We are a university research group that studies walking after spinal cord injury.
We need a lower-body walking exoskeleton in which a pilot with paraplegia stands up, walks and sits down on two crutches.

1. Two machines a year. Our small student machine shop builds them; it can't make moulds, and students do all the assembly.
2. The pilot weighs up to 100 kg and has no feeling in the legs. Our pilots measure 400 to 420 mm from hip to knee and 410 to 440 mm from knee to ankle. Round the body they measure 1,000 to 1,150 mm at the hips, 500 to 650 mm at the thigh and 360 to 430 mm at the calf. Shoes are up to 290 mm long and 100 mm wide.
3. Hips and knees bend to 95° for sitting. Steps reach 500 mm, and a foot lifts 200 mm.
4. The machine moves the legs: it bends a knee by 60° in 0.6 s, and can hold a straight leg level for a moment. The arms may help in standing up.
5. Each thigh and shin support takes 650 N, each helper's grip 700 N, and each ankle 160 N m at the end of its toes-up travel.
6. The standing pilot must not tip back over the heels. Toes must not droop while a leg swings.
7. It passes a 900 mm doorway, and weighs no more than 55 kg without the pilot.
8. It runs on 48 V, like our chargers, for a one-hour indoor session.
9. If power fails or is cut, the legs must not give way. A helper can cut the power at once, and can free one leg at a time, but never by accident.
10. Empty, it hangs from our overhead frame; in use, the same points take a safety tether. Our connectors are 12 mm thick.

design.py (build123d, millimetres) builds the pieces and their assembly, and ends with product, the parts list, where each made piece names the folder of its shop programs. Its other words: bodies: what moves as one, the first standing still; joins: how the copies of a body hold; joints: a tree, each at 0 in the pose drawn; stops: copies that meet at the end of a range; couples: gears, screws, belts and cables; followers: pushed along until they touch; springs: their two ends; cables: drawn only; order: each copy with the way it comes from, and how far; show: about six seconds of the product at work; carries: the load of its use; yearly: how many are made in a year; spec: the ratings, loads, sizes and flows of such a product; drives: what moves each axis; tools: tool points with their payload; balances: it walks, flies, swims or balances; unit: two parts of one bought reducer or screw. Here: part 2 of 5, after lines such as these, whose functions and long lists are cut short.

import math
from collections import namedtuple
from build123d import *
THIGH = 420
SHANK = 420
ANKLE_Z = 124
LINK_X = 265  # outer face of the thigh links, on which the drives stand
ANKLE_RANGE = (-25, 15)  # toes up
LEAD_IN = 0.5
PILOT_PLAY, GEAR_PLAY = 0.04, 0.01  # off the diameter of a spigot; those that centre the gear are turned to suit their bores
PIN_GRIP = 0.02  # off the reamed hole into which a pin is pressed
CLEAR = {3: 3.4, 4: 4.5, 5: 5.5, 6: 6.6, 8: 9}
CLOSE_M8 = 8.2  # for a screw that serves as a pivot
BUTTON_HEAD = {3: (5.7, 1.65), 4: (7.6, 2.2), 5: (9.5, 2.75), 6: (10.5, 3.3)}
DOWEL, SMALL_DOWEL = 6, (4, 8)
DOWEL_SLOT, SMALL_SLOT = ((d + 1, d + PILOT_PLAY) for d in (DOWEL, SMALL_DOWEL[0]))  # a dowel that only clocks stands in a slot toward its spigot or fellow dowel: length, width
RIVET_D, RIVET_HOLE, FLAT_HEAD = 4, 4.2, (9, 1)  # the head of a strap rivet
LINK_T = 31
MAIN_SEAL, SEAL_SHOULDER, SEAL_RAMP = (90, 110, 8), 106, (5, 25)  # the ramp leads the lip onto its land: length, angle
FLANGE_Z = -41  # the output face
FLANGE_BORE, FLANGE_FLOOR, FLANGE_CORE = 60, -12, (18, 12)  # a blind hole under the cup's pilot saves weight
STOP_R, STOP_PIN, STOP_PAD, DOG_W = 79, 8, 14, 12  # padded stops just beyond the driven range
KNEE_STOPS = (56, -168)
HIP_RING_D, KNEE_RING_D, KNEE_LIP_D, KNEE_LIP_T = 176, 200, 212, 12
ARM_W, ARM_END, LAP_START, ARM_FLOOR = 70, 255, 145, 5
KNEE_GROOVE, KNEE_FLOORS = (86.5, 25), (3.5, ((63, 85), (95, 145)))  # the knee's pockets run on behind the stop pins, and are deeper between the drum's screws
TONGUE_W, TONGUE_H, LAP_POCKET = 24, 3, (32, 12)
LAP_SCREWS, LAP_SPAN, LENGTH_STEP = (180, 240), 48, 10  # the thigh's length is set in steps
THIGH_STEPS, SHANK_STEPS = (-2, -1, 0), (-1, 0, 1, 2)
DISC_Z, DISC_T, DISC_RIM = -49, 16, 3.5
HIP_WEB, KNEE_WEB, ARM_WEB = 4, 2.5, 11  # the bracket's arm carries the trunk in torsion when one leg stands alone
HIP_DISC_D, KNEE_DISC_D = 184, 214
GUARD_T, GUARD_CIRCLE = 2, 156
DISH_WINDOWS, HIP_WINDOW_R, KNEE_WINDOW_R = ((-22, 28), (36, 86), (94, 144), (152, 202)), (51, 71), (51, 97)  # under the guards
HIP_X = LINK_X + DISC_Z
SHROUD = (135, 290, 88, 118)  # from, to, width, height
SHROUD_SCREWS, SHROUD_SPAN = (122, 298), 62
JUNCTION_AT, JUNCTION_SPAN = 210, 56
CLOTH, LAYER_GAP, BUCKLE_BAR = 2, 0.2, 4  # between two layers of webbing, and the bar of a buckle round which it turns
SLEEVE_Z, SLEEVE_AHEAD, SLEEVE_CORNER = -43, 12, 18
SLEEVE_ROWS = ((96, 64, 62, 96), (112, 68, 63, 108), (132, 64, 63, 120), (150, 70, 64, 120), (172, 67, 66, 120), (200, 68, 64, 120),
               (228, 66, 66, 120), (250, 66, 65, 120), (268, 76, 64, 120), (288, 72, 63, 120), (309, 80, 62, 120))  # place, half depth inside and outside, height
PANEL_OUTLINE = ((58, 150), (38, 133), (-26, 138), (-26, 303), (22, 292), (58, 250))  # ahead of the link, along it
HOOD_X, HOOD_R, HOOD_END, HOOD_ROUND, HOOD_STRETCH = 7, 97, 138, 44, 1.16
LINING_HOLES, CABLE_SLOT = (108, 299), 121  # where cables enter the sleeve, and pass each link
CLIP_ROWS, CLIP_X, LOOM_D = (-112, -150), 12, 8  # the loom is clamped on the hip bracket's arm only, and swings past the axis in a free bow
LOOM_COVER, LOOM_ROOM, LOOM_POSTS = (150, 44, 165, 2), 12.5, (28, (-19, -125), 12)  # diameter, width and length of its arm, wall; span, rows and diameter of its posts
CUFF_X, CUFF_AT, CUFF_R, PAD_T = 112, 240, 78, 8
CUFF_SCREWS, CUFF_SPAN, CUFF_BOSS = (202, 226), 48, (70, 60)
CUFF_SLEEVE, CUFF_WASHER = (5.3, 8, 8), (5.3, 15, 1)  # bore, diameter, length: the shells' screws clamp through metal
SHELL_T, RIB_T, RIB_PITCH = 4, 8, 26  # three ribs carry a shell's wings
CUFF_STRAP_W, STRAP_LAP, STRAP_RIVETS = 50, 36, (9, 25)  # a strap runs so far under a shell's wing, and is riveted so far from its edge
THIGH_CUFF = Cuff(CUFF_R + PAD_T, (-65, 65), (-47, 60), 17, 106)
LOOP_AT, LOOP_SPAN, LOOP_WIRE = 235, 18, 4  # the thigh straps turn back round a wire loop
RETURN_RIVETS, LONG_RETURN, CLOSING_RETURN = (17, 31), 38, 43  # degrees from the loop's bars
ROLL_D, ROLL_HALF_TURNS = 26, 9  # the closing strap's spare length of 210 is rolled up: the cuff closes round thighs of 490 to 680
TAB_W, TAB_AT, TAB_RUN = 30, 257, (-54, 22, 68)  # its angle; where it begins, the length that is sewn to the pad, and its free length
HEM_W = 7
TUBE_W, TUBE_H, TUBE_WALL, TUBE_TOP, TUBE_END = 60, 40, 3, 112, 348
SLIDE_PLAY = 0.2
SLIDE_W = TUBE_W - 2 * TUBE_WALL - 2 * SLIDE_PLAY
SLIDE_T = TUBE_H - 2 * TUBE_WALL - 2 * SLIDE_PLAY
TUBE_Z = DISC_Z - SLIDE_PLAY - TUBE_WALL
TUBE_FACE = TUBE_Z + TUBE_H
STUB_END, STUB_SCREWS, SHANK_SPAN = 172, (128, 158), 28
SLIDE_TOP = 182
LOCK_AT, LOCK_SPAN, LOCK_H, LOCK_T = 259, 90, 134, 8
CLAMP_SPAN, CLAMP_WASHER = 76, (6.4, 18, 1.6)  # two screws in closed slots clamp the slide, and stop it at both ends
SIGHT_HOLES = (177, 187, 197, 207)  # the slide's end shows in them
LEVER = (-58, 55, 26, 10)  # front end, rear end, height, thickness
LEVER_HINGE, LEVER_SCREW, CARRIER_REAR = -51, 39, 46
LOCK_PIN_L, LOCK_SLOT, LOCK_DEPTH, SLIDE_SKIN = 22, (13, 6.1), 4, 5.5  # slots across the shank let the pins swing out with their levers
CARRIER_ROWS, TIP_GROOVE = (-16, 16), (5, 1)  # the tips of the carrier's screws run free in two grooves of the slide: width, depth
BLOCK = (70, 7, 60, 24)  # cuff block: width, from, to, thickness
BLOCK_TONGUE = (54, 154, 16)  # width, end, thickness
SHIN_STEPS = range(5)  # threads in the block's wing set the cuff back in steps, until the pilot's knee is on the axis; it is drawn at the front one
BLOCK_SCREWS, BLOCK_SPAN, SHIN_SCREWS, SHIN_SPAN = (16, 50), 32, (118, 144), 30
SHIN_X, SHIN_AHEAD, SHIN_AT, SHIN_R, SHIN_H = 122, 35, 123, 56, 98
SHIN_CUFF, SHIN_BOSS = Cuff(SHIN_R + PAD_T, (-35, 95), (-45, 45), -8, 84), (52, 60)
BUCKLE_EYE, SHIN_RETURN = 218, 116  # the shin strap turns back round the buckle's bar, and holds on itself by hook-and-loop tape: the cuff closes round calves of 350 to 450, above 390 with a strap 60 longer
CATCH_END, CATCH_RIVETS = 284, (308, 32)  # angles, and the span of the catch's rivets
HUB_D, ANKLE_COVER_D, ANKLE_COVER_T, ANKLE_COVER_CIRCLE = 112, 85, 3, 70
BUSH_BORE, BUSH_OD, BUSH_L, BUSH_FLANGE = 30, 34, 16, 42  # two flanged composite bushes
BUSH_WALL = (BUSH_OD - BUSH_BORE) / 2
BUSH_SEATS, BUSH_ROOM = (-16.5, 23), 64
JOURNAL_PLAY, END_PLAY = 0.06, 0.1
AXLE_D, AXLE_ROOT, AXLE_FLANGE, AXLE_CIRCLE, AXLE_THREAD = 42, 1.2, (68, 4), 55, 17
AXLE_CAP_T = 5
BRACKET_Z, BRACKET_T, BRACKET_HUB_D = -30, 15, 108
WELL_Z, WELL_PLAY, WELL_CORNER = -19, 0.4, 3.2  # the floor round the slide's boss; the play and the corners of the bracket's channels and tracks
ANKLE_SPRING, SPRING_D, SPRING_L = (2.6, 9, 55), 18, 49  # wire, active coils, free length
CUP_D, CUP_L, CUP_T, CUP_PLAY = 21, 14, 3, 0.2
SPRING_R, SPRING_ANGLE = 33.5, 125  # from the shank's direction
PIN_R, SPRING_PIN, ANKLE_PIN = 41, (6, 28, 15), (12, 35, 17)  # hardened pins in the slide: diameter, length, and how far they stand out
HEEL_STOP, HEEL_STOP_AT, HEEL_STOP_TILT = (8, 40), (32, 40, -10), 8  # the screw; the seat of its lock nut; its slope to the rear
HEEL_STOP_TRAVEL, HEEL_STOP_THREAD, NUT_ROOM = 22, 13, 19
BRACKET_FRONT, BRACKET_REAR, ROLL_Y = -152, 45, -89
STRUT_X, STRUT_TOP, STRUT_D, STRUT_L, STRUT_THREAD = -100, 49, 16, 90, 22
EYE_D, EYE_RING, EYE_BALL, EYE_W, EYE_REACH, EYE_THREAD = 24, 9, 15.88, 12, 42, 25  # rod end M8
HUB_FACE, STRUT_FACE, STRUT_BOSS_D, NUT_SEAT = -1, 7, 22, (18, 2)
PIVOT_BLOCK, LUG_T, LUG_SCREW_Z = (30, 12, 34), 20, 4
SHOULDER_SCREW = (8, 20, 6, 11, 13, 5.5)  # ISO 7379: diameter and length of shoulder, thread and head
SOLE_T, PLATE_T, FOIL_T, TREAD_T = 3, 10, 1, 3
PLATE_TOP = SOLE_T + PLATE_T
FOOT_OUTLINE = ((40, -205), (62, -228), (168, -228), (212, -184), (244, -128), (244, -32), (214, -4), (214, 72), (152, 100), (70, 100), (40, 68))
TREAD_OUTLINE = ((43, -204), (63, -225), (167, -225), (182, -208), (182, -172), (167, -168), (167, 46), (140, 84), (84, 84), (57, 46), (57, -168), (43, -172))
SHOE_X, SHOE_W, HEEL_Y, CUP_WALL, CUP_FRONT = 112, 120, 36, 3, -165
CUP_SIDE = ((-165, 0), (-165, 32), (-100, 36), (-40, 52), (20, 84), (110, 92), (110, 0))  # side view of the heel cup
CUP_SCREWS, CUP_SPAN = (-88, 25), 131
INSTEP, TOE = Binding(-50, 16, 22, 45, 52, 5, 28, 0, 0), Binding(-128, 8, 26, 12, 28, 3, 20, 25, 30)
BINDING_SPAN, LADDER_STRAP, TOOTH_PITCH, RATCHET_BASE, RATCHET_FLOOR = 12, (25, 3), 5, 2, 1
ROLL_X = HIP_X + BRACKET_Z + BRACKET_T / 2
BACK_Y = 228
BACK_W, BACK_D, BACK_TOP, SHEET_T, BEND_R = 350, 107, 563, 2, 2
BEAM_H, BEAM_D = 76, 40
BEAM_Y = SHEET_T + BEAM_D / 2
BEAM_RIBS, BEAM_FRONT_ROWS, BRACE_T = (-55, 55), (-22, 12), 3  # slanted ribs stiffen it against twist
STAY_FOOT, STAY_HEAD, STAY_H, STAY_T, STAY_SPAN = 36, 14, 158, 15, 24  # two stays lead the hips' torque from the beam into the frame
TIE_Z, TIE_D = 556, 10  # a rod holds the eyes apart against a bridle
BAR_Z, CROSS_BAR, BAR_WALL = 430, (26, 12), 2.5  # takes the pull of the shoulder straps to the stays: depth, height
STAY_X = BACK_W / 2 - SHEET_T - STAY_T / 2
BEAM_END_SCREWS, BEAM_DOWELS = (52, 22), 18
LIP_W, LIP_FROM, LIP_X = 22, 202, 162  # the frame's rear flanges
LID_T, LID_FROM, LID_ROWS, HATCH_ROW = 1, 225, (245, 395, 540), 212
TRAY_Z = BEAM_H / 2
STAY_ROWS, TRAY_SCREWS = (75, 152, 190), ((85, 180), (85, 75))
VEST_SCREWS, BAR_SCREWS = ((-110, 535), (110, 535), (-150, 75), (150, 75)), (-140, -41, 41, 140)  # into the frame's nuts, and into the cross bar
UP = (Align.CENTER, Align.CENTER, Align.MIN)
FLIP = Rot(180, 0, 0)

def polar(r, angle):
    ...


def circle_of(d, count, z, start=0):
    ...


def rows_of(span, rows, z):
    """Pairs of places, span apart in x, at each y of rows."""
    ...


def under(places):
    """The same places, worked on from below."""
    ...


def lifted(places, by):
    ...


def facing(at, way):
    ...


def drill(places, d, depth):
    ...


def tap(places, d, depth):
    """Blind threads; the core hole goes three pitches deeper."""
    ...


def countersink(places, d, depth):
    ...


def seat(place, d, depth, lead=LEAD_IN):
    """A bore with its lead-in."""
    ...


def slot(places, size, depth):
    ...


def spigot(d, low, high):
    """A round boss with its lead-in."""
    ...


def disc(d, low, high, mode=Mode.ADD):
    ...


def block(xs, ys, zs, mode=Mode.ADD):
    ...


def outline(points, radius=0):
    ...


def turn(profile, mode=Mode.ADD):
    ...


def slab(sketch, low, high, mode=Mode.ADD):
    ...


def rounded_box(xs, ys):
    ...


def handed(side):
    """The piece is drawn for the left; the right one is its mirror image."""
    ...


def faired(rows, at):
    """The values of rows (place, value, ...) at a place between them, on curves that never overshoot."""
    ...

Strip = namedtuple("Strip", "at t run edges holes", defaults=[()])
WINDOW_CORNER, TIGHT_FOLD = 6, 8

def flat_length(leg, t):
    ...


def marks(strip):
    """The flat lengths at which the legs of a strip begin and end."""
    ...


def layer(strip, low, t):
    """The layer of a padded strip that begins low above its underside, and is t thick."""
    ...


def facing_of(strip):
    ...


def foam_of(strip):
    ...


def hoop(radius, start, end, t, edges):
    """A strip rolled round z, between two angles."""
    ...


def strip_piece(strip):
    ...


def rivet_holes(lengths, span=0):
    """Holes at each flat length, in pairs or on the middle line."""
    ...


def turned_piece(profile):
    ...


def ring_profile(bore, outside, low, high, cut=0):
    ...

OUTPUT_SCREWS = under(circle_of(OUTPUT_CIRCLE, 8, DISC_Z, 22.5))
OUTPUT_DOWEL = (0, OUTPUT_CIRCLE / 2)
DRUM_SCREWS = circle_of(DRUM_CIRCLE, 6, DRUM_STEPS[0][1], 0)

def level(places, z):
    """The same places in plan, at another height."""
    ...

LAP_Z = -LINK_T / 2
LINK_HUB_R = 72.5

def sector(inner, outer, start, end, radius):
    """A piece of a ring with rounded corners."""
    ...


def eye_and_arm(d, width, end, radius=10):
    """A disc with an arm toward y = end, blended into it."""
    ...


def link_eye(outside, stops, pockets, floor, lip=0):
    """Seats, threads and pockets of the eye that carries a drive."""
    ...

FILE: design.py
def make_lower_thigh_link():
    lap_holes = [THIGH - y + k * LENGTH_STEP for y in LAP_SCREWS for k in THIGH_STEPS]
    with BuildPart() as link:
        slab(eye_and_arm(KNEE_RING_D, ARM_W, ARM_END), -LINK_T, 0)
        slab(eye_and_arm(KNEE_LIP_D, ARM_W, ARM_END), -LINK_T, KNEE_LIP_T - LINK_T)
        block((-ARM_W, ARM_W), (LAP_START, ARM_END), (-LINK_T, LAP_Z), Mode.SUBTRACT)
        slab(outline(rounded_box((-TONGUE_W / 2, TONGUE_W / 2), (LAP_START + 1, ARM_END + 10)), 6), LAP_Z, LAP_Z + TONGUE_H, Mode.SUBTRACT)
        link_eye(KNEE_RING_D, KNEE_STOPS, ((25, 49), (63, 161), (199, 297), (311, 335)), 6, KNEE_LIP_D)
        for d, top in ((KNEE_RING_D, -6), (KNEE_LIP_D, KNEE_LIP_T - LINK_T - 3)):
            slab(sector(KNEE_GROOVE[0], d / 2 - 3, 110 + KNEE_GROOVE[1], 430 - KNEE_GROOVE[1], 5.1), -LINK_T, top, Mode.SUBTRACT)
        for start, end in KNEE_FLOORS[1]:
            for angles in ((90 + start, 90 + end), (90 - end, 90 - start)):
                slab(sector(LINK_HUB_R, KNEE_RING_D / 2 - 3, *angles, 5.5), -LINK_T, -KNEE_FLOORS[0], Mode.SUBTRACT)
        drill(rows_of(LAP_SPAN, lap_holes, 0), CLEAR[6], LINK_T / 2)
        drill([Pos(0, THIGH - JUNCTION_AT + side * JUNCTION_SPAN / 2) for side in (-1, 1)], 4, LINK_T / 2)
        near, far = (THIGH - JUNCTION_AT + side * JUNCTION_SPAN / 2 for side in (-1, 1))
        for ys in ((LAP_START + 8, near - 5), (near + 5, far - 5)):
            slab(outline(rounded_box((-TONGUE_W / 2, TONGUE_W / 2), ys), 6), LAP_Z, LAP_Z + LAP_POCKET[1], Mode.SUBTRACT)
        tap(rows_of(SHROUD_SPAN, [THIGH - SHROUD_SCREWS[1]], 0), 4, 10)
        drill(level(DRUM_SCREWS, 0), 4, LINK_T)
    return link.part


def output_dish(d, width, end, web_t, window):
    """The dish that is screwed to a drive's output flange, with its arm toward -y and the dog that meets the stops."""
    top = DISC_Z + DISC_T
    slab(eye_and_arm(d, width, -end, 6), DISC_Z, top)
    with BuildSketch() as hollow:
        Circle(d / 2 - DISC_RIM)
        with Locations((0, -d / 2)):
            Rectangle(DOG_W, d - 2 * (STOP_R - 6), mode=Mode.SUBTRACT)
        fillet(hollow.vertices().filter_by(lambda v: abs(abs(v.X) - DOG_W / 2) < 0.01), 5.5)
    slab(hollow.sketch, FLANGE_Z, top, Mode.SUBTRACT)
    with BuildSketch() as web:
        Circle(d / 2 - DISC_RIM)
        Circle(MAIN_SEAL[0] / 2, mode=Mode.SUBTRACT)
        with Locations((0, -d / 2)):
            Rectangle(MAIN_SEAL[0], d, mode=Mode.SUBTRACT)
        fillet(web.vertices().filter_by(lambda v: v.Y < -10), 8)
    slab(web.sketch, DISC_Z + web_t, FLANGE_Z, Mode.SUBTRACT)
    for start, stop in DISH_WINDOWS:
        slab(sector(*window, start, stop, 6), DISC_Z, FLANGE_Z, Mode.SUBTRACT)
    spigot(FLANGE_BORE - PILOT_PLAY, FLANGE_Z, FLANGE_Z + 3)
    disc(FLANGE_BORE - 7, FLANGE_Z, FLANGE_Z + 3, Mode.SUBTRACT)
    countersink(OUTPUT_SCREWS, 6, FLANGE_Z - DISC_Z)
    slot([Pos(*OUTPUT_DOWEL, FLANGE_Z) * Rot(0, 0, 90)], DOWEL_SLOT, FLANGE_Z - DISC_Z)


BEAM_AT = BACK_Y + BEAM_Y
BEAM_SCREWS = rows_of(BEAM_END_SCREWS[0], [-BEAM_AT + side * BEAM_END_SCREWS[1] / 2 for side in (-1, 1)], DISC_Z + DISC_T)
BEAM_PINS = rows_of(BEAM_DOWELS, [-BEAM_AT], DISC_Z + DISC_T)
GUARD_SCREWS = under(circle_of(GUARD_CIRCLE, 12, DISC_Z - GUARD_T, 15))
LOOM_SCREWS = under(rows_of(*LOOM_POSTS[:2], DISC_Z - 4))


def make_hip_bracket():
    with BuildPart() as bracket:
        output_dish(HIP_DISC_D, BEAM_H, BEAM_AT + BEAM_D / 2, HIP_WEB, HIP_WINDOW_R)
        slab(outline(rounded_box((8 - BEAM_H / 2, BEAM_H / 2 - 8), (BEAM_D - BEAM_AT - 10, -HIP_DISC_D / 2 - 8)), 10), DISC_Z + ARM_WEB, DISC_Z + DISC_T, Mode.SUBTRACT)
        drill(BEAM_SCREWS, CLEAR[8], DISC_T)
        drill(BEAM_PINS[:1], DOWEL, DISC_T)
        slot(BEAM_PINS[1:], DOWEL_SLOT, DISC_T)
        drill(level(GUARD_SCREWS, DISC_Z), 3, DISC_T)
        drill(under([Pos(CLIP_X, y, DISC_Z) for y in CLIP_ROWS]) + level(LOOM_SCREWS, DISC_Z), 4, DISC_T)
    return bracket.part


def make_hip_guard():
    with BuildPart() as guard:
        turn(ring_profile(MAIN_SEAL[0], HIP_DISC_D - 4, 0, GUARD_T))
        countersink(level(GUARD_SCREWS, 0), 3, GUARD_T)
    return guard.part


def make_loom_cover():
    """Keeps the pilot's hip off the loom, which swings under it."""
    d, width, length, wall = LOOM_COVER
    roof = DISC_Z - LOOM_ROOM
    with BuildPart() as cover:
        slab(eye_and_arm(d, width, -length), roof - wall, roof)
        for side in (-1, 1):
            block((side * (width / 2 - wall), side * width / 2), (3 - length, -MAIN_SEAL[0] / 2), (roof, DISC_Z - GUARD_T))
        with Locations(*level(LOOM_SCREWS, DISC_Z)):
            Cylinder(LOOM_POSTS[2] / 2, LOOM_ROOM, align=UP)
        drill(LOOM_SCREWS, CLEAR[4], LOOM_ROOM)
        drill(under(LOOM_SCREWS), BUTTON_HEAD[4][0] + 0.8, LOOM_ROOM)
    return cover.part


SHROUD_PLACES = rows_of(SHROUD_SPAN, SHROUD_SCREWS, 3)


def make_thigh_shroud():
    """A tunnel over the loom's junction, which gives the sleeve its shape."""
    start, end, width, height = SHROUD
    with BuildPart() as shroud:
        with BuildSketch(Plane.XZ.offset(-start)) as arch:
            with Locations((0, height / 2)):
                Rectangle(width, height)
            fillet(arch.vertices().group_by(Axis.Y)[-1], 14)
            with Locations((0, height / 2 - 12)):
                RectangleRounded(width - 4, height + 20, 12, mode=Mode.SUBTRACT)
        extrude(amount=start - end)
        for side in (-1, 1):
            for ys in ((SHROUD_SCREWS[0] - 8, start + 9), (end - 9, SHROUD_SCREWS[1] + 8)):
                block((side * (SHROUD_SPAN / 2 - 7), side * width / 2), ys, (0, 3))
        drill(SHROUD_PLACES, CLEAR[4], 3)
        for y in (start + 42, end - 42):  # windows that save weight
            with BuildSketch(Plane.YZ):
                with Locations((y, height / 2 - 4)):
                    RectangleRounded(50, 70, 12)
            extrude(amount=width, both=True, mode=Mode.SUBTRACT)
    return shroud.part


def sleeve_form(less=0, foot=SLEEVE_Z):
    """The sleeve's outer body, or what lies less deep inside it; it runs on past both hems."""
    first, last, sections = SLEEVE_ROWS[0][0], SLEEVE_ROWS[-1][0], []
    for k in range(-1, 29):
        y = first + (last - first) * k / 27
        on = min(max(y, first), last)
        here, behind, ahead = (faired(SLEEVE_ROWS, on + step) for step in (0, -0.5, 0.5))
        inner, outer, top = (value + (b - a) * (y - on) - less * math.hypot(1, b - a) for value, a, b in zip(here, behind, ahead))
        inner += (inner - outer) * (SLEEVE_Z - foot) / (top - SLEEVE_Z)
        with BuildSketch(Plane.XZ.offset(-y)) as section:
            Polygon((-inner, foot), (inner, foot), (outer, top), (-outer, top), align=None)
            fillet(section.vertices().group_by(Axis.Y)[-1], SLEEVE_CORNER - less)
        sections.append(section.sketch.face())
    return Solid.make_loft([face.outer_wire() for face in sections])


def make_thigh_sleeve():
    with BuildPart() as sleeve:
        add(sleeve_form())
        add(sleeve_form(CLOTH, SLEEVE_Z - 1), mode=Mode.SUBTRACT)
        block((-THIGH, THIGH), (SLEEVE_ROWS[0][0], SLEEVE_ROWS[-1][0]), (-THIGH, THIGH), Mode.INTERSECT)
    return sleeve.part


def make_sleeve_lining():
    places = [SLEEVE_ROWS[0][0] + (SLEEVE_ROWS[-1][0] - SLEEVE_ROWS[0][0]) * k / 27 for k in range(28)]
    travel = -THIGH_STEPS[0] * LENGTH_STEP
    with BuildPart() as lining:
        with BuildSketch():
            with BuildLine():
                sides = [Spline(*[(side * faired(SLEEVE_ROWS, y)[0], y) for y in places]) for side in (-1, 1)]
                for end in (0, 1):
                    Line(sides[0] @ end, sides[1] @ end)
            make_face()
            with Locations((-SLEEVE_AHEAD, (sum(CUFF_SCREWS) + travel) / 2)):
                RectangleRounded(CUFF_BOSS[0] + 2, CUFF_BOSS[1] + 2 + travel, 6, mode=Mode.SUBTRACT)
            for y, hem in zip(LINING_HOLES, (places[0], places[-1])):  # open to the hems, so that the cables are laid in
                with Locations((-SLEEVE_AHEAD, hem)):
                    SlotCenterToCenter(2 * abs(y - hem), 14, rotation=90, mode=Mode.SUBTRACT)
        extrude(amount=CLOTH / 2, both=True)
    return lining.part


def make_thigh_panel(side=1):
    with BuildPart() as panel:
        slab(outline(PANEL_OUTLINE, 5), 0, 3)
        chamfer(panel.faces().sort_by(Axis.Z)[-1].edges(), 1.5)
        handed(side)
    return panel.part


def hood_form(less=0, foot=0):
    """The hood's outer body, or what lies less deep inside it: half a dome along x, gathered in folds."""
    flank = [(HOOD_X - less + (HOOD_END - HOOD_ROUND - HOOD_X + less) * k / 5, HOOD_R - less) for k in range(5)]
    crown = [(HOOD_END - HOOD_ROUND + x, HOOD_R - HOOD_ROUND + r) for r, x in (polar(HOOD_ROUND - less, a) for a in range(0, 81, 16))]
    wires = []
    for x, r in flank + crown:
        swell = math.sin(math.pi / 2 * min(max((x - HOOD_X) / (HOOD_END - HOOD_ROUND), 0), 1))
        rim = []
        for angle in range(0, 181, 6):
            y, z = polar(r + 3 * swell * math.sin(math.radians(angle)) * math.sin(math.radians(7 * angle + 1.2 * x)), angle)
            rim.append(Vector(x, y, z + (HOOD_STRETCH - 1) * swell * (r + less) * math.sin(math.radians(angle))))
        skirt = [Vector(x, -r, foot), Vector(x, r, foot)] if foot else []
        corners = [rim[-1], *skirt, rim[0]]
        wires.append(Wire([Edge.make_spline(rim, parameters=list(range(len(rim)))), *(Edge.make_line(a, b) for a, b in zip(corners, corners[1:]))]))
    return Solid.make_loft(wires)


def make_hip_hood():
    with BuildPart() as hood:
        add(hood_form())
        add(hood_form(CLOTH, -1), mode=Mode.SUBTRACT)
    return hood.part


def hood_band(side=1):
    """The hem that runs from the hood's crown over the front of the drive, down to the sleeve."""
    rows = [(0, HOOD_X, 84), (45, HOOD_X, 62), (110, HOOD_X, 34), (170, HOOD_X, 28), (215, HOOD_X, 34), (260, HOOD_X, 62)]
    edges = [(s, low, high) if side > 0 else (s, -high, -low) for s, low, high in rows]
    radius = HOOD_R - 4
    return Strip(Plane((0, -radius, 0), x_dir=(side, 0, 0), z_dir=(0, -1, 0)), 4, [(-103, radius), 77], edges)


def make_hood_band(side=1):
    return strip_piece(hood_band(side))


def radial(radius, angle, z=0):
    return Plane((*polar(radius, angle), z), x_dir=(*polar(1, angle + 90), 0), z_dir=(*polar(1, angle), 0)).location


def wings(cuff, length):
    """The two angles that lie so far inside the edges of a shell."""
    angle = math.degrees(length / (cuff.radius + CLOTH / 2))
    return cuff.wrap[0] + angle, cuff.wrap[1] - angle


def shell_rivets(cuff, wing):
    """In the front (0) or the rear (1) wing."""
    return [radial(cuff.radius + CLOTH + SHELL_T, wings(cuff, length)[wing], cuff.z + way * RIB_PITCH / 2) for length in STRAP_RIVETS for way in (-1, 1)]


def cuff_shell(cuff):
    """A ribbed shell round z, with a bed under each wing in which a strap is riveted."""
    radius, (start, end), edges, z, reach = cuff
    outside = radius + CLOTH + SHELL_T
    with BuildSketch() as rib:
        with BuildLine():
            tips = [polar(outside + 1, angle) for angle in wings(cuff, 3)]
            ThreePointArc(tips[0], polar(reach, (start + end) / 2), tips[1])
            Polyline(tips[0], (0, 0), tips[1])
        make_face()
    for way in (-1, 0, 1):
        slab(rib.sketch, z + way * RIB_PITCH - RIB_T / 2, z + way * RIB_PITCH + RIB_T / 2)
    disc(2 * radius + SHELL_T, -100, 100, Mode.SUBTRACT)
    slab(sector(radius, radius + SHELL_T, start, end, 1.5), *edges)
    for band, bed in zip(zip(cuff.wrap, wings(cuff, STRAP_LAP + 5)), zip(wings(cuff, -5), wings(cuff, STRAP_LAP + 0.5))):
        slab(sector(radius + 1, outside, *sorted(band), 1.5), z - CUFF_STRAP_W / 2 - 6, z + CUFF_STRAP_W / 2 + 6)
        slab(sector(radius - 1, radius + CLOTH, *sorted(bed), 0.3), z - CUFF_STRAP_W / 2 - 0.3, z + CUFF_STRAP_W / 2 + 0.3, Mode.SUBTRACT)
    drill(lifted(shell_rivets(cuff, 0) + shell_rivets(cuff, 1), 0.5), RIVET_HOLE, SHELL_T + 1)


def sleeve_holes(screws):
    drill(screws, CUFF_SLEEVE[1] + 0.2, CUFF_SLEEVE[2])
    drill(under(screws), CUFF_WASHER[1] + 1, 45)


def make_thigh_shell():
    radius, reach, middle = THIGH_CUFF.radius, LINK_X - LINK_T - CUFF_X, CUFF_AT - sum(CUFF_SCREWS) / 2
    with BuildPart() as shell:
        with BuildSketch(Plane.YZ.offset(radius - 10)):
            with Locations((0, middle)):
                RectangleRounded(*CUFF_BOSS, 2)
        extrude(amount=reach - radius + 10)
        cuff_shell(THIGH_CUFF)
        with BuildSketch(Plane.YZ.offset(reach)):
            with Locations((0, middle)):
                RectangleRounded(CUFF_SPAN - CUFF_WASHER[1] - 7, CUFF_BOSS[1] - 8, 5)
        extrude(amount=radius + 2 * SHELL_T - reach, mode=Mode.SUBTRACT)
        sleeve_holes([facing((reach - CUFF_SLEEVE[2], way * CUFF_SPAN / 2, CUFF_AT - y), (-1, 0, 0)) for y in CUFF_SCREWS for way in (-1, 1)])
    return shell.part


def cuff_strap(cuff, start, end):
    """A strap from its bed under a shell's wing round to an angle."""
    strap = hoop(cuff.radius, start, end, CLOTH, (-CUFF_STRAP_W / 2, CUFF_STRAP_W / 2))
    return strap._replace(holes=rivet_holes([STRAP_LAP - length for length in STRAP_RIVETS], RIB_PITCH))


LOOP_R = THIGH_CUFF.radius + CLOTH + LOOP_WIRE / 2
LOOP_HALF = math.degrees(math.asin(LOOP_SPAN / 2 / LOOP_R))
THIGH_STRAP_ROOT, SHIN_STRAP_ROOTS = wings(THIGH_CUFF, STRAP_LAP)[1], wings(SHIN_CUFF, STRAP_LAP)


def looped_strap(cuff, root, bar, back, rivets=(), tail=()):
    """A cuff's strap that goes round a bar, and back on itself by so many degrees."""
    strap, ease, home_r = cuff_strap(cuff, root, bar), 10, cuff.radius + CLOTH + LAYER_GAP
    a, b, c = cuff.radius + CLOTH + LOOP_WIRE / 2, home_r + CLOTH + ease, LOOP_WIRE / 2 + CLOTH + ease  # between the centres of cuff, bar and the easing bend
    at_cuff, at_bar = (math.degrees(math.acos((a * a + p * p - q * q) / (2 * a * p))) for p, q in ((b, c), (c, b)))
    strap = strap._replace(run=[*strap.run, (360 - at_bar, LOOP_WIRE / 2), (at_cuff + at_bar - 180, ease), (back - at_cuff, home_r), *tail])
    out = [marks(strap)[1] - flat_length((angle, cuff.radius), CLOTH) for angle in rivets]
    home = [marks(strap)[3] + flat_length((angle - at_cuff, home_r), CLOTH) for angle in rivets]
    return strap._replace(holes=strap.holes + rivet_holes(out + home))


def thigh_tab():
    """A flap that is sewn to the pad by its foot only, and lies over the closed strap."""
    start, foot, free = TAB_RUN
    sunk = THIGH_CUFF.radius - 0.4
    bend = math.degrees(math.acos(1 - (THIGH_CUFF.radius + 2 * CLOTH + LAYER_GAP - sunk) / (2 * TIGHT_FOLD + CLOTH)))
    return Strip(Plane((sunk, 0, start), x_dir=(0, 0, 1), z_dir=(1, 0, 0)), CLOTH, [foot, (bend, TIGHT_FOLD), (-bend, TIGHT_FOLD), free], (-TAB_W / 2, TAB_W / 2))


THIGH_PAD = hoop(CUFF_R, -89, 269, PAD_T, ((0, -62, 68), (60, -74, 74), (128, -88, 80), (256, -62, 80), (384, -88, 80), (452, -74, 74), (513, -62, 68)))
THIGH_STRAP = looped_strap(THIGH_CUFF, THIGH_STRAP_ROOT, LOOP_AT - LOOP_HALF, LONG_RETURN, RETURN_RIVETS)
# The closing strap is drawn tight through the loop, and holds on itself by hook-and-loop tape. Nothing is sewn to its tail: unrolled, it slips out of the loop, and the cuff lies open.
STRAP_ROLL = [(-180, ROLL_D / 2 - CLOTH - k * (CLOTH + LAYER_GAP) / 2) for k in range(ROLL_HALF_TURNS)]
CLOSING_STRAP = looped_strap(THIGH_CUFF, THIGH_STRAP_ROOT, 360 - LOOP_AT - LOOP_HALF, CLOSING_RETURN, tail=STRAP_ROLL)
THIGH_TAB = thigh_tab()


def thigh_hem(way):
    """The binding along the upper (1) or lower (-1) edge of the thigh pad."""
    hem = layer(THIGH_PAD, PAD_T, CLOTH)
    return hem._replace(edges=[(s, high - HEM_W, high) if way > 0 else (s, low, low + HEM_W) for s, low, high in hem.edges])


def make_thigh_hem(way):
    return strip_piece(thigh_hem(way))


def make_thigh_pad():
    return strip_piece(facing_of(THIGH_PAD))


def make_thigh_foam():
    return strip_piece(foam_of(THIGH_PAD))


def make_thigh_strap():
    return strip_piece(THIGH_STRAP)


def make_closing_strap():
    return strip_piece(CLOSING_STRAP)


def make_thigh_tab():
    return strip_piece(THIGH_TAB)


# ---------------------------------------------------------------- shank

STUB_PLACES = rows_of(SHANK_SPAN, [-y for y in STUB_SCREWS], TUBE_FACE)
BLOCK_FACE = DISC_Z - BLOCK[3]
BLOCK_PLACES = under(rows_of(BLOCK_SPAN, [-y for y in BLOCK_SCREWS], BLOCK_FACE + 6))
TONGUE_FACE = DISC_Z - BLOCK_TONGUE[2]
SHIN_PLACES = under(rows_of(SHIN_SPAN, [-y for y in SHIN_SCREWS], TONGUE_FACE - CUFF_SLEEVE[2]))
LOCK_ROWS = (-LOCK_SPAN / 2, LOCK_SPAN / 2)
CARRIER_SCREWS = rows_of(SHANK_SPAN, CARRIER_ROWS, LOCK_T - 1)
CLAMP_ROWS = (-CLAMP_SPAN / 2, CLAMP_SPAN / 2)
CLAMP_SHIFT, CLAMP_TRAVEL = (SHANK_STEPS[0] + SHANK_STEPS[-1]) / 2 * LENGTH_STEP, (SHANK_STEPS[-1] - SHANK_STEPS[0]) * LENGTH_STEP
LEVER_Z = LOCK_T + 1
LEVER_MID = LEVER_Z + LEVER[3] / 2


def make_knee_disc():
    with BuildPart() as knee:
        output_dish(KNEE_DISC_D, SLIDE_W, STUB_END, KNEE_WEB, KNEE_WINDOW_R)
        slab(outline(rounded_box((6.5 - SHANK_SPAN / 2, SHANK_SPAN / 2 - 6.5), (5 - STUB_END, -TUBE_TOP - 5)), 5.5), DISC_Z + 4, DISC_Z + DISC_T, Mode.SUBTRACT)
        drill(level(STUB_PLACES, DISC_Z + DISC_T), 5, DISC_T)
        drill(level(BLOCK_PLACES, DISC_Z) + under([Pos(0, 0, DISC_Z)]), 5, DISC_T)
    return knee.part


def make_knee_guard():
    with BuildPart() as guard:
        disc(KNEE_DISC_D - 4, 0, GUARD_T)
        slab(outline(rounded_box((-BLOCK[0] / 2 - 0.3, BLOCK[0] / 2 + 0.3), (-KNEE_DISC_D, 0.3 - BLOCK[1])), 2), 0, GUARD_T, Mode.SUBTRACT)
        drill([Pos(0, 0, GUARD_T)], CLEAR[5], GUARD_T)
    return guard.part


def make_cuff_block(side=1):
    width, start, end, thick = BLOCK
    half, tip, rear = BLOCK_TONGUE[0] / 2, BLOCK_TONGUE[1], SHIN_SPAN / 2 + SHIN_STEPS[-1] * LENGTH_STEP + 8
    with BuildPart() as cuff_block:
        slab(outline(rounded_box((-width / 2, width / 2), (-end, -start)), 3.5), BLOCK_FACE, DISC_Z)
        tongue = [(-width / 2, -start), (-width / 2, 8 - TUBE_TOP), (-half, 8 - TUBE_TOP), (-half, -tip), (rear, -tip), (rear, 1 - TUBE_TOP), (width / 2, 1 - TUBE_TOP), (width / 2, -start)]
        slab(outline(tongue, 3.5), TONGUE_FACE, DISC_Z)
        block((-width, width), (-tip, 1 - TUBE_TOP), (TUBE_Z - 0.8, DISC_Z), Mode.SUBTRACT)  # clear of the tube
        slab(outline(rounded_box((4 - width / 2, width / 2 - 4), (12 - TUBE_TOP, -BLOCK_SCREWS[1] - 8)), 6), TONGUE_FACE + 6, DISC_Z, Mode.SUBTRACT)
        with BuildSketch() as hollow:  # a boss stays round each screw
            add(outline(rounded_box((4 - width / 2, width / 2 - 4), (5 - end, -start - 3))))
            with Locations(*rows_of(BLOCK_SPAN, (-start - 2, 3 - end), 0)):
                Rectangle(14, 28, mode=Mode.SUBTRACT)
            fillet(hollow.vertices(), 3.5)
        slab(hollow.sketch, BLOCK_FACE + 3, DISC_Z, Mode.SUBTRACT)
        slab(outline(rounded_box((4 - half, rear - 4), (6 - SHIN_SCREWS[1], -SHIN_SCREWS[0] - 6)), 5.5), TONGUE_FACE + 4, TUBE_Z, Mode.SUBTRACT)
        drill(level(BLOCK_PLACES, BLOCK_FACE), CLEAR[5], thick)
        drill(level(BLOCK_PLACES, BLOCK_FACE), 10, 6)
        threads = {(round(place.position.X + k * LENGTH_STEP), place.position.Y) for place in SHIN_PLACES for k in SHIN_STEPS}
        drill(under([Pos(*at, TONGUE_FACE) for at in sorted(threads)]), 5, BLOCK_TONGUE[2])
        handed(side)
    return cuff_block.part


def clamp_slots(side):
    """The middles of the slots in a narrow face of the tube, from the lock's place."""
    return [Plane((side * TUBE_W / 2, y, -TUBE_H / 2), x_dir=(0, 1, 0), z_dir=(side, 0, 0)).location for y in CLAMP_ROWS]


def make_shank_tube():
    lock = Pos(0, -LOCK_AT, TUBE_FACE)
    with BuildPart() as tube:
        block((-TUBE_W / 2, TUBE_W / 2), (-TUBE_END, -TUBE_TOP), (TUBE_Z, TUBE_FACE))
        block((TUBE_WALL - TUBE_W / 2, TUBE_W / 2 - TUBE_WALL), (-TUBE_END, -TUBE_TOP), (TUBE_Z + TUBE_WALL, TUBE_FACE - TUBE_WALL), Mode.SUBTRACT)
        drill(STUB_PLACES, CLEAR[5], TUBE_WALL)
        drill([lock * place for place in level(CARRIER_SCREWS, 0)], 3, TUBE_WALL)
        drill(under(rows_of(SHANK_SPAN, [-y for y in SIGHT_HOLES], TUBE_Z)), CLEAR[3], TUBE_WALL)
        slot([lock * Pos(0, y) for y in LOCK_ROWS], LOCK_SLOT, TUBE_WALL)
        slot([lock * place for side in (-1, 1) for place in clamp_slots(side)], (CLAMP_TRAVEL + CLEAR[6], CLEAR[6]), TUBE_WALL)  # one tube serves both legs
    return tube.part


def make_shank_filler():
    """Fills the tube over the knee disc's arm, so that the screws clamp through metal."""
    low, high = DISC_Z + DISC_T, TUBE_FACE - TUBE_WALL
    with BuildPart() as filler:
        slab(outline(rounded_box((-SLIDE_W / 2, SLIDE_W / 2), (-STUB_END, -TUBE_TOP)), 3), low, high)
        drill(level(STUB_PLACES, high), CLEAR[5], high - low)
        with BuildSketch() as window:
            with Locations((0, -(STUB_END + TUBE_TOP) / 2)):
                RectangleRounded(SHANK_SPAN - 13, STUB_END - TUBE_TOP - 10, 5.5)
                RectangleRounded(SLIDE_W - 8, STUB_SCREWS[1] - STUB_SCREWS[0] - 16, 5.5)
        slab(window.sketch, low, high, Mode.SUBTRACT)
    return filler.part


def make_lock_carrier():
    """Carries the two levers whose pins set the shank's length."""
    front, rear, height, thick = LEVER
    with BuildPart() as carrier:
        block((-TUBE_W / 2 - 6, TUBE_W / 2), (-LOCK_H / 2, LOCK_H / 2), (0, LOCK_T))
        block((-TUBE_W / 2 - 6, -TUBE_W / 2 - SLIDE_PLAY), (-LOCK_H / 2, LOCK_H / 2), (2 - TUBE_H, 0))
        for x in (-SHANK_SPAN, 0, SHANK_SPAN):
            block((x - 1.5, x + 1.5), LOCK_ROWS, (LOCK_T, LEVER_MID + 4.5))
        for y in LOCK_ROWS:
            rails = (y - height / 2 - 7, y + height / 2 + 7)
            block((front - 2, CARRIER_REAR), rails, (0, LEVER_MID + 4.5))
            block((front - 2, -TUBE_W / 2 - 3), rails, (-8, 0))
            block((TUBE_W / 2 + SLIDE_PLAY, CARRIER_REAR), rails, (-6, 0))
            block((front - 3, rear), (y - height / 2 - 0.3, y + height / 2 + 0.3), (LEVER_Z, 30), Mode.SUBTRACT)
            block((front - 3, LEVER_HINGE + 9), (y - height / 2 - 0.3, y + height / 2 + 0.3), (3, 30), Mode.SUBTRACT)
            slot([Pos(0, y, LEVER_Z)], [size + 2 for size in LOCK_SLOT], LEVER_Z)
            drill([Pos(LEVER_SCREW, y, LEVER_Z)], 6, 12)
            drill([facing((LEVER_HINGE, rails[1], LEVER_MID), (0, 1, 0))], 4.2, height + 14)
        slot(lifted(clamp_slots(-1), 6), (CLAMP_TRAVEL + CLAMP_WASHER[1] + 1, CLAMP_WASHER[1] + 1), 6)  # the washers bear on the tube
        drill(level(CARRIER_SCREWS, LOCK_T), CLEAR[3], LOCK_T)
        drill(level(CARRIER_SCREWS, LOCK_T), 7, 1)
    return carrier.part


LOCK_PIN_Z = 0.3 - TUBE_WALL - SLIDE_PLAY - LOCK_DEPTH


def make_lock_lever():
    """Its forked end stands out past the carrier, for a finger."""
    front, rear, height, thick = LEVER
    with BuildPart() as lever:
        slab(outline(rounded_box((front, rear), (-height / 2, height / 2)), 3), 0, thick)
        with BuildSketch():
            with Locations((rear, 0)):
                SlotCenterToCenter(2 * (rear - LEVER_SCREW), CLEAR[5])
        extrude(amount=thick, mode=Mode.SUBTRACT)
        for xs in ((LEVER_HINGE + 7, -7), (7, LEVER_SCREW - 8)):
            slab(outline(rounded_box(xs, (3 - height / 2, height / 2 - 3)), 5.5), 0, thick - 3, Mode.SUBTRACT)
        drill([FLIP], DOWEL - PIN_GRIP, LOCK_PIN_Z + LOCK_PIN_L - LEVER_Z + 0.5)
        drill([facing((LEVER_HINGE, height / 2, thick / 2), (0, 1, 0))], 4 - PIN_GRIP, height)
    return lever.part


def make_shin_shell(side=1):
    reach = LINK_X + TONGUE_FACE - SHIN_X
    with BuildPart() as shell:
        with BuildSketch(Plane.YZ.offset(reach)):
            with Locations((SHIN_AHEAD, SHIN_CUFF.z)):
                RectangleRounded(*SHIN_BOSS, 2)
        extrude(amount=SHIN_CUFF.radius / 4 - reach)
        cuff_shell(SHIN_CUFF)
        block((reach, 2 * reach), (-100, 100), (-100, 100), Mode.SUBTRACT)
        sleeve_holes([facing((reach - CUFF_SLEEVE[2], SHIN_AHEAD + way * SHIN_SPAN / 2, SHIN_AT - y), (-1, 0, 0)) for y in SHIN_SCREWS for way in (-1, 1)])
        handed(side)
    return shell.part

def catch_strap():
    """From the shell's front wing to the buckle's catch."""
    start = -SHIN_STRAP_ROOTS[0]
    strap = cuff_strap(SHIN_CUFF, start, 360 - CATCH_END)
    return strap._replace(holes=strap.holes + rivet_holes([flat_length((360 - CATCH_RIVETS[0] - start, SHIN_CUFF.radius), CLOTH)], CATCH_RIVETS[1]))


SHIN_PAD = hoop(SHIN_R, -89, 269, PAD_T, ((0, -38, 34), (50, -48, 44), (100, -SHIN_H / 2, SHIN_H / 2), (275, -SHIN_H / 2, SHIN_H / 2), (325, -48, 44), (375, -38, 34)))
SHIN_STRAP = looped_strap(SHIN_CUFF, SHIN_STRAP_ROOTS[1], BUCKLE_EYE, SHIN_RETURN)
CATCH_STRAP = catch_strap()


def make_shin_pad():
    return strip_piece(facing_of(SHIN_PAD))


def make_shin_foam():
    return strip_piece(foam_of(SHIN_PAD))


def make_shin_strap():
    return strip_piece(SHIN_STRAP)


def make_catch_strap():
    return strip_piece(CATCH_STRAP)


# ---------------------------------------------------------------- ankle

AXLE_SHOULDER, AXLE_END = BUSH_SEATS[0] - BUSH_WALL - END_PLAY, BUSH_SEATS[1] + BUSH_WALL + END_PLAY
ANKLE_COVER_Z = SLIDE_T - ANKLE_COVER_T
ANKLE_COVER_SCREWS = circle_of(ANKLE_COVER_CIRCLE, 4, SLIDE_T)
AXLE_SCREWS = under(circle_of(AXLE_CIRCLE, 12, BRACKET_Z - AXLE_FLANGE[1], 15))
CHANNEL_L, CHANNEL_Z = SPRING_L + 2 * CUP_T, -CUP_D - WELL_PLAY
CHANNELS = [Rot(0, 0, way * SPRING_ANGLE) * Pos(0, SPRING_R) for way in (-1, 1)]
CUP_PLACES = [[channel * facing((way * CHANNEL_L / 2, 0, CHANNEL_Z + CUP_D / 2), (way, 0, 0)) for way in (-1, 1)] for channel in CHANNELS]
PIN_SPREAD = math.degrees(math.asin((CHANNEL_L + SPRING_PIN[0] + END_PLAY) / 2 / PIN_R))
PIN_ANGLES = [90 + side * SPRING_ANGLE - way * PIN_SPREAD for side in (-1, 1) for way in (-1, 1)]  # one behind each cup
CUP_TRAVEL = (CHANNEL_L + SPRING_PIN[0]) / 2 - polar(PIN_R, PIN_SPREAD + ANKLE_RANGE[0])[1]
SPRING_PINS, ANKLE_PIN_PLACE = under([Pos(*polar(PIN_R, angle)) for angle in PIN_ANGLES]), Pos(0, PIN_R) * FLIP
HEEL_STOP_SEAT = Rot(0, 0, -HEEL_STOP_TILT) * facing(HEEL_STOP_AT, (1, 0, 0))
HEEL_STOP_OUT = HEEL_STOP[1] + ANKLE_PIN[0] / 2 - PIN_R * math.sin(math.radians(HEEL_STOP_TILT)) - HEEL_STOP_AT[0]


def make_ankle_slide():
    """The ankle's hub, and the slide that sets the shank's length in steps."""
    top, lock, (inner, outer) = SHANK - SLIDE_TOP, SHANK - LOCK_AT, BUSH_SEATS
    clamps = [lock + y + CLAMP_SHIFT for y in CLAMP_ROWS]
    with BuildPart() as slide:
        slab(eye_and_arm(HUB_D, SLIDE_W, top, 30), 0, SLIDE_T)
        disc(BUSH_FLANGE, inner, 0)
        for places, (d, length, out) in ((SPRING_PINS, SPRING_PIN), ([ANKLE_PIN_PLACE], ANKLE_PIN)):
            drill(places, d - PIN_GRIP, length - out + 0.5)
        seat(Pos(0, 0, SLIDE_T), ANKLE_COVER_D + 0.2, ANKLE_COVER_T)
        seat(Pos(0, 0, ANKLE_COVER_Z), BUSH_ROOM, ANKLE_COVER_Z - outer)
        for end in (Pos(0, 0, outer), Pos(0, 0, inner) * FLIP):
            seat(end, BUSH_OD, (outer - inner) / 2, BUSH_WALL)
        with BuildSketch() as windows:  # four spokes stay
            for start in range(9, 360, 90):
                add(sector(BUSH_FLANGE / 2, BUSH_ROOM / 2 - 0.2, start, start + 72, 5.2))
        slab(windows.sketch, 3, outer, Mode.SUBTRACT)
        tap(level(ANKLE_COVER_SCREWS, ANKLE_COVER_Z), 3, 7)
        with BuildSketch() as hollows:
            with Locations((0, (top + HUB_D / 2 - 4) / 2)):
                Rectangle(SLIDE_W - 8, top - HUB_D / 2 - 4)
            with Locations(*rows_of(SLIDE_W - 8, clamps, 0)):  # bosses for the clamp screws
                Rectangle(22, 12, mode=Mode.SUBTRACT)
            fillet(hollows.vertices(), 5.2)
            for start, end, radius in ((22, 58, 35), (122, 158, 35), (-73, 4, 42), (176, 253, 42)):
                add(sector(radius, HUB_D / 2 - 3, start, end, 5.2))
        slab(hollows.sketch, 0, SLIDE_T - SLIDE_SKIN, Mode.SUBTRACT)
        rows = [lock + y + k * LENGTH_STEP for y in LOCK_ROWS for k in SHANK_STEPS]
        for ys in ((HUB_D / 2, rows[0] - 8), (rows[len(SHANK_STEPS) - 1] + 8, rows[len(SHANK_STEPS)] - 8)):  # the skin is thinner where it has no slots
            slab(outline(rounded_box((4 - SLIDE_W / 2, SLIDE_W / 2 - 4), ys), 5.2), 0, SLIDE_T - 3, Mode.SUBTRACT)
        slot([Pos(0, y, SLIDE_T) for y in rows], LOCK_SLOT, LOCK_DEPTH)
        lowest_tip, (width, depth) = lock + CARRIER_ROWS[0] + SHANK_STEPS[0] * LENGTH_STEP, TIP_GROOVE
        slot([place * Rot(0, 0, 90) for place in rows_of(SHANK_SPAN, [(lowest_tip + top) / 2], SLIDE_T)], (top - lowest_tip + 2 * width, width), depth)
        drill([facing((side * SLIDE_W / 2, y, SLIDE_T / 2), (side, 0, 0)) for side in (-1, 1) for y in clamps], 6, 16)
    return slide.part


COVER_PILOT, COVER_FOOT = BUSH_ROOM / 2 - 0.05, ANKLE_COVER_Z - 5
ANKLE_COVER = [(28, COVER_FOOT), (COVER_PILOT, COVER_FOOT, LEAD_IN), (COVER_PILOT, ANKLE_COVER_Z), (ANKLE_COVER_D / 2, ANKLE_COVER_Z),
               (ANKLE_COVER_D / 2, SLIDE_T, LEAD_IN), (17, SLIDE_T, 1), (17, ANKLE_COVER_Z), (28, ANKLE_COVER_Z)]


def make_ankle_cover():
    with BuildPart() as cover:
        turn(ANKLE_COVER)
        countersink(ANKLE_COVER_SCREWS, 3, ANKLE_COVER_T)
    return cover.part


ANKLE_AXLE = [(0, BRACKET_Z - AXLE_FLANGE[1]), (AXLE_FLANGE[0] / 2, BRACKET_Z - AXLE_FLANGE[1], LEAD_IN), (AXLE_FLANGE[0] / 2, BRACKET_Z), ((AXLE_D - PILOT_PLAY) / 2, BRACKET_Z),
              ((AXLE_D - PILOT_PLAY) / 2, AXLE_SHOULDER, 0.3), ((BUSH_BORE - JOURNAL_PLAY) / 2, AXLE_SHOULDER, AXLE_ROOT), ((BUSH_BORE - JOURNAL_PLAY) / 2, AXLE_END, LEAD_IN), (0, AXLE_END)]


def make_ankle_axle():
    with BuildPart() as axle:
        turn(ANKLE_AXLE)
        drill(AXLE_SCREWS, CLEAR[4], AXLE_FLANGE[1])
        tap([Pos(0, 0, AXLE_END)], 6, AXLE_THREAD)
    return axle.part


AXLE_CAP_TOP = AXLE_END + AXLE_CAP_T
AXLE_CAP = [(0, AXLE_END), (BUSH_FLANGE / 2, AXLE_END, LEAD_IN), (BUSH_FLANGE / 2, AXLE_CAP_TOP, LEAD_IN), (0, AXLE_CAP_TOP)]


def make_axle_cap():
    with BuildPart() as cap:
        turn(AXLE_CAP)
        countersink([Pos(0, 0, AXLE_CAP_TOP)], 6, AXLE_CAP_T)
    return cap.part


def make_ankle_spring():
    return turned_piece(ring_profile(SPRING_D - 2 * ANKLE_SPRING[0], SPRING_D, 0, SPRING_L))


SPRING_CUP = [(0, -CUP_T), (SPRING_D / 2 + CUP_PLAY, -CUP_T), (SPRING_D / 2 + CUP_PLAY, -CUP_L, 0.3), (CUP_D / 2, -CUP_L, 0.3), (CUP_D / 2, 0, 2.8), (0, 0)]


def make_spring_cup():
    """Slides in its channel, and keeps the spring's end square while a pin runs over its back."""
    return turned_piece(SPRING_CUP)


def pin_track(pin, angle):
    """The track of a pin of the slide, which meets its ends at the ends of the ankle's range."""
    short = math.degrees(WELL_PLAY / 2 / PIN_R)
    start, end = angle + ANKLE_RANGE[0] + short, angle + ANKLE_RANGE[1] - short
    with BuildSketch() as track:
        SlotArc(Edge.make_circle(PIN_R, start_angle=start, end_angle=end), pin + WELL_PLAY)
    return track.sketch


ROLL_Z = BRACKET_Z + BRACKET_T / 2
ROLL_PLACES = [facing((BRACKET_FRONT, ROLL_Y, ROLL_Z), (-1, 0, 0)), facing((BRACKET_REAR, ROLL_Y, ROLL_Z), (1, 0, 0))]


def make_foot_bracket(side=1):
    face, rail = BRACKET_Z + BRACKET_T, (ROLL_Y - 10, ROLL_Y + 10)
    with BuildPart() as bracket:
        with BuildSketch() as plate:
            Circle(BRACKET_HUB_D / 2)
            Polygon((0, BRACKET_HUB_D / 2 - 4), (-125, 68), (BRACKET_FRONT, rail[1] + 4), (BRACKET_FRONT, rail[0]), (BRACKET_REAR, rail[0]), (BRACKET_REAR, rail[1]), (26, rail[1] + 12), (26, 0), align=None)
            fillet(plate.vertices().filter_by(lambda v: abs(v.X - 26) < 0.01 or v.Y > 40), 7)
            add(outline(((-112, rail[1]), (4, rail[1]), (-6, -62), (-48, -46), (-76, -18)), 6), mode=Mode.SUBTRACT)
        slab(plate.sketch, BRACKET_Z, face)
        disc(BRACKET_HUB_D - 1, face, HUB_FACE)
        with Locations((STRUT_X, STRUT_TOP, face)):
            Cylinder(STRUT_BOSS_D / 2, STRUT_FACE - face, align=UP)
        (seat_x, seat_y, seat_z), tilt = HEEL_STOP_AT, Rot(0, 0, -HEEL_STOP_TILT)
        slab(tilt * outline([(0, 0), polar(BRACKET_HUB_D / 2 - 1, 35), (seat_x + 0.5, seat_y + 7.5), polar(BRACKET_HUB_D / 2 - 1, 77)]), BRACKET_Z, HUB_FACE)  # a nose for the heel stop's nut
        slab(tilt * outline(rounded_box((seat_x, HUB_D), (seat_y - NUT_ROOM / 2, HUB_D)), WELL_CORNER), seat_z - NUT_ROOM / 2, HUB_FACE, Mode.SUBTRACT)
        disc(AXLE_D + 1, WELL_Z, HUB_FACE, Mode.SUBTRACT)
        for channel in CHANNELS:
            slab(channel * outline(rounded_box((-CHANNEL_L / 2, CHANNEL_L / 2), (-(CUP_D + CUP_PLAY) / 2, (CUP_D + CUP_PLAY) / 2)), WELL_CORNER), CHANNEL_Z, HUB_FACE, Mode.SUBTRACT)
        for angle in PIN_ANGLES:
            slab(pin_track(SPRING_PIN[0] + 1, angle), -SPRING_PIN[2] - 0.5, HUB_FACE, Mode.SUBTRACT)
        slab(pin_track(ANKLE_PIN[0], 90), -ANKLE_PIN[2] - 0.5, HUB_FACE, Mode.SUBTRACT)
        drill([HEEL_STOP_SEAT], HEEL_STOP[0], HEEL_STOP[1] / 2)
        seat(Pos(0, 0, BRACKET_Z) * FLIP, AXLE_D, WELL_Z - BRACKET_Z)
        slab(outline(((-143, -72), (-118, -72), (-80, -10), (-58, -10), (-48, 45), (-84, 48), (-84, 34), (-123, 34)), 5.5), BRACKET_Z, face - 3, Mode.SUBTRACT)
        slab(outline(rounded_box((BRACKET_FRONT + 26, BRACKET_REAR - 26), (rail[0] + 4, rail[1] - 4)), 5.5), BRACKET_Z, face - 4, Mode.SUBTRACT)
        tap(level(AXLE_SCREWS, BRACKET_Z), 4, 7.2)
        drill([Pos(STRUT_X, STRUT_TOP, STRUT_FACE)], CLOSE_M8, STRUT_FACE - BRACKET_Z)
        drill(under([Pos(STRUT_X, STRUT_TOP, BRACKET_Z)]), *NUT_SEAT)
        tap(ROLL_PLACES, 8, 16)
        handed(side)
    return bracket.part


ROLL_H = ANKLE_Z + ROLL_Y - PLATE_TOP


def pivot_body(thick, screw_z=0):
    width, height = PIVOT_BLOCK[0], PIVOT_BLOCK[2]
    with BuildSketch() as face:
        with Locations((0, height / 2)):
            Rectangle(width, height)
        fillet(face.vertices().group_by(Axis.Y)[-1], 10)
    slab(face.sketch, -thick / 2, thick / 2)
    tap([facing((way * (width / 2 - 6), 0, screw_z), (0, -1, 0)) for way in (-1, 1)], 6, 12)


def make_pivot_block():
    with BuildPart() as pivot:
        pivot_body(PIVOT_BLOCK[1])
        drill([Pos(0, ROLL_H, PIVOT_BLOCK[1] / 2)], CLOSE_M8, PIVOT_BLOCK[1])
    return pivot.part


def make_strut_lug():
    """The shoulder of the rod end's screw sits in a close bore, so that its thread is not bent."""
    with BuildPart() as lug:
        pivot_body(LUG_T, LUG_SCREW_Z)
        drill([Pos(0, ROLL_H, LUG_T / 2)], SHOULDER_SCREW[2], LUG_T)
        drill([Pos(0, ROLL_H, LUG_T / 2)], SHOULDER_SCREW[0], SHOULDER_SCREW[1] - EYE_W)
    return lug.part


STRUT_BARREL = [(0, 0), (STRUT_D / 2, 0, 1.5), (STRUT_D / 2, STRUT_L, 1.5), (0, STRUT_L)]


def make_strut_barrel():
    """Sets the sole's tilt: each half turn of the lower rod end gives 1 degree, up to 4 each way."""
    with BuildPart() as barrel:
        turn(STRUT_BARREL)
        tap([Pos(0, 0, STRUT_L), FLIP], 8, STRUT_THREAD)
    return barrel.part


# ---------------------------------------------------------------- foot

STAND = Rot(90, 0, 0)
PIVOT_PLACES = [Pos(ROLL_X, y, PLATE_TOP) * STAND for y in (BRACKET_FRONT - PIVOT_BLOCK[1] / 2, BRACKET_REAR + PIVOT_BLOCK[1] / 2)]
LUG_PLACE = Pos(HIP_X + STRUT_FACE - LUG_T / 2, STRUT_X, PLATE_TOP) * Rot(0, 0, 90) * STAND
PLATE_SCREWS = under(level([Pos((place * Pos(way * (PIVOT_BLOCK[0] / 2 - 6), 0)).position) for place in (*PIVOT_PLACES, LUG_PLACE * Pos(0, 0, LUG_SCREW_Z)) for way in (-1, 1)], SOLE_T))
HEEL_SCREWS = [Pos(SHOE_X, 0) * place for place in rows_of(CUP_SPAN, CUP_SCREWS, PLATE_TOP + 3)]
PLATE_POCKETS = [rounded_box(xs, ys) for xs in ((53, SHOE_X - 2), (SHOE_X + 2, 171)) for ys in ((-208, -122), (-118, -26), (-22, 76))]
PLATE_POCKETS += [((185, -76), (229, -76), (229, -42), (205, -18), (185, -18))]  # the plate stays solid in its waist, ahead of the rear pivot


def make_foot_plate(side=1):
    with BuildPart() as plate:
        slab(outline(FOOT_OUTLINE, 15), SOLE_T, PLATE_TOP)
        for pocket in PLATE_POCKETS:
            slab(outline(pocket, 9), SOLE_T, PLATE_TOP - 2, Mode.SUBTRACT)
        countersink(PLATE_SCREWS, 6, PLATE_T)
        drill(level(HEEL_SCREWS, PLATE_TOP), 4, PLATE_T)
        handed(side)
    return plate.part


def flat_piece(points, radius, t):
    with BuildPart() as piece:
        slab(outline(points, radius), -t / 2, t / 2)
    return piece.part


def make_sole():
    return flat_piece(FOOT_OUTLINE, 15, SOLE_T)


def make_tread():
    return flat_piece(TREAD_OUTLINE, 3, TREAD_T)


def rivet_places(binding, way, t):
    """On the outer (1) or inner (-1) wall of the heel cup, over a strap of that thickness."""
    return [facing((way * (SHOE_W / 2 + t), side * BINDING_SPAN / 2, binding.rivets), (way, 0, 0)) for side in (-1, 1)]


def make_heel_cup():
    radius = SHOE_W / 2
    with BuildPart() as cup:
        with BuildSketch():
            for r, mode in ((radius, Mode.ADD), (radius - CUP_WALL, Mode.SUBTRACT)):
                with Locations((0, (HEEL_Y + CUP_FRONT - 100) / 2)):
                    SlotCenterToCenter(HEEL_Y - CUP_FRONT + 100, 2 * r, rotation=90, mode=mode)
        extrude(amount=100)
        with BuildSketch(Plane.YZ) as flank:
            Polygon(*CUP_SIDE[::-1], align=None)
            fillet(flank.vertices().filter_by(lambda v: v.Y > 1), 20)
        extrude(amount=SHOE_W, both=True, mode=Mode.INTERSECT)
        for way in (-1, 1):
            for y in CUP_SCREWS:
                block((way * (radius - 1), way * (CUP_SPAN / 2 + 5)), (y - 10, y + 10), (0, 3))
        drill(rows_of(CUP_SPAN, CUP_SCREWS, 3), CLEAR[4], 3)
        drill([Pos(0, binding.y) * place for binding in (INSTEP, TOE) for way in (-1, 1) for place in rivet_places(binding, way, 0)], RIVET_HOLE, CUP_WALL + 1)
        block((-SHOE_W, SHOE_W), (-3, 3), (0, 5), Mode.SUBTRACT)  # for the sensor's cable
    return cup.part


def from_wall(binding, way, t, width, run):
    """A strap that is riveted to a wall of the heel cup, and arches over the shoe."""
    at = Plane((way * SHOE_W / 2, 0, binding.start), x_dir=(0, 0, 1), z_dir=(way, 0, 0))
    return Strip(at, t, run, (-width / 2, width / 2), rivet_holes([binding.rivets - binding.start], BINDING_SPAN))


def padded_strap(binding):
    """The outer half of a binding, which carries the ratchet and ends free on the shoe."""
    strap = from_wall(binding, 1, binding.t, binding.width, [binding.rise, (-90, binding.radius), SHOE_W - 2 * binding.radius, (-40, binding.radius)])
    return strap._replace(holes=strap.holes + rivet_holes([sum(marks(strap)[2:4]) / 2 - binding.ratchet]))


def ladder_strap(binding):
    """The inner half, drawn tight: its tail lets the binding rise by 30 and more over a shoe."""
    over, radius = binding.t + RATCHET_BASE, round(0.75 * binding.radius)
    run = [binding.rise + binding.radius + over - radius, (-90, radius), SHOE_W - binding.radius - radius, (-80, binding.radius + over)]
    return from_wall(binding, -1, LADDER_STRAP[1], LADDER_STRAP[0], run + [binding.tail] * bool(binding.tail))


def ratchet_place(binding):
    return Pos(binding.ratchet, 0, binding.start + binding.rise + binding.radius + binding.t)


def make_instep_strap():
    return strip_piece(padded_strap(INSTEP))


def make_toe_strap():
    return strip_piece(padded_strap(TOE))


# ---------------------------------------------------------------- pelvis and back unit

HALF = BACK_W / 2
CORNER = BEND_R + SHEET_T
FRONT, REAR, TOP = (0, -1, 0), (0, 1, 0), (0, 0, 1)
BEAM_FRONT_PLACES = [facing((x, 0, z), FRONT) for x in BEAM_RIBS for z in BEAM_FRONT_ROWS]
BEAM_TOP_PLACES = [Pos(x, BEAM_Y, TRAY_Z + SHEET_T) for x in BEAM_RIBS]
STAY_BOLTS = under(rows_of(2 * STAY_X, [BEAM_Y + way * STAY_SPAN / 2 for way in (-1, 1)], -BEAM_H / 2))
STAY_PLACES = [facing((side * HALF, BEAM_Y, z), (side, 0, 0)) for side in (1, -1) for z in STAY_ROWS]
VEST_HOLES = [*VEST_SCREWS, *((x, BAR_Z) for x in BAR_SCREWS)]
VEST_PLACES = [facing((x, 0, z), FRONT) for x, z in VEST_HOLES]
VEST_NUTS, BAR_PLACES = VEST_PLACES[:len(VEST_SCREWS)], VEST_PLACES[len(VEST_SCREWS):]
TIE_PLACES = [facing((side * HALF, BEAM_Y, z), (side, 0, 0)) for side in (1, -1) for z in (BAR_Z, TIE_Z)]
TRAY_PLACES = [facing((side * HALF, y, z), (side, 0, 0)) for side in (1, -1) for y, z in TRAY_SCREWS]
LID_PLACES = [facing((side * LIP_X, BACK_D, z), REAR) for side in (1, -1) for z in LID_ROWS]
HATCH_PLACES = [facing((side * LIP_X, BACK_D, HATCH_ROW), REAR) for side in (1, -1)]
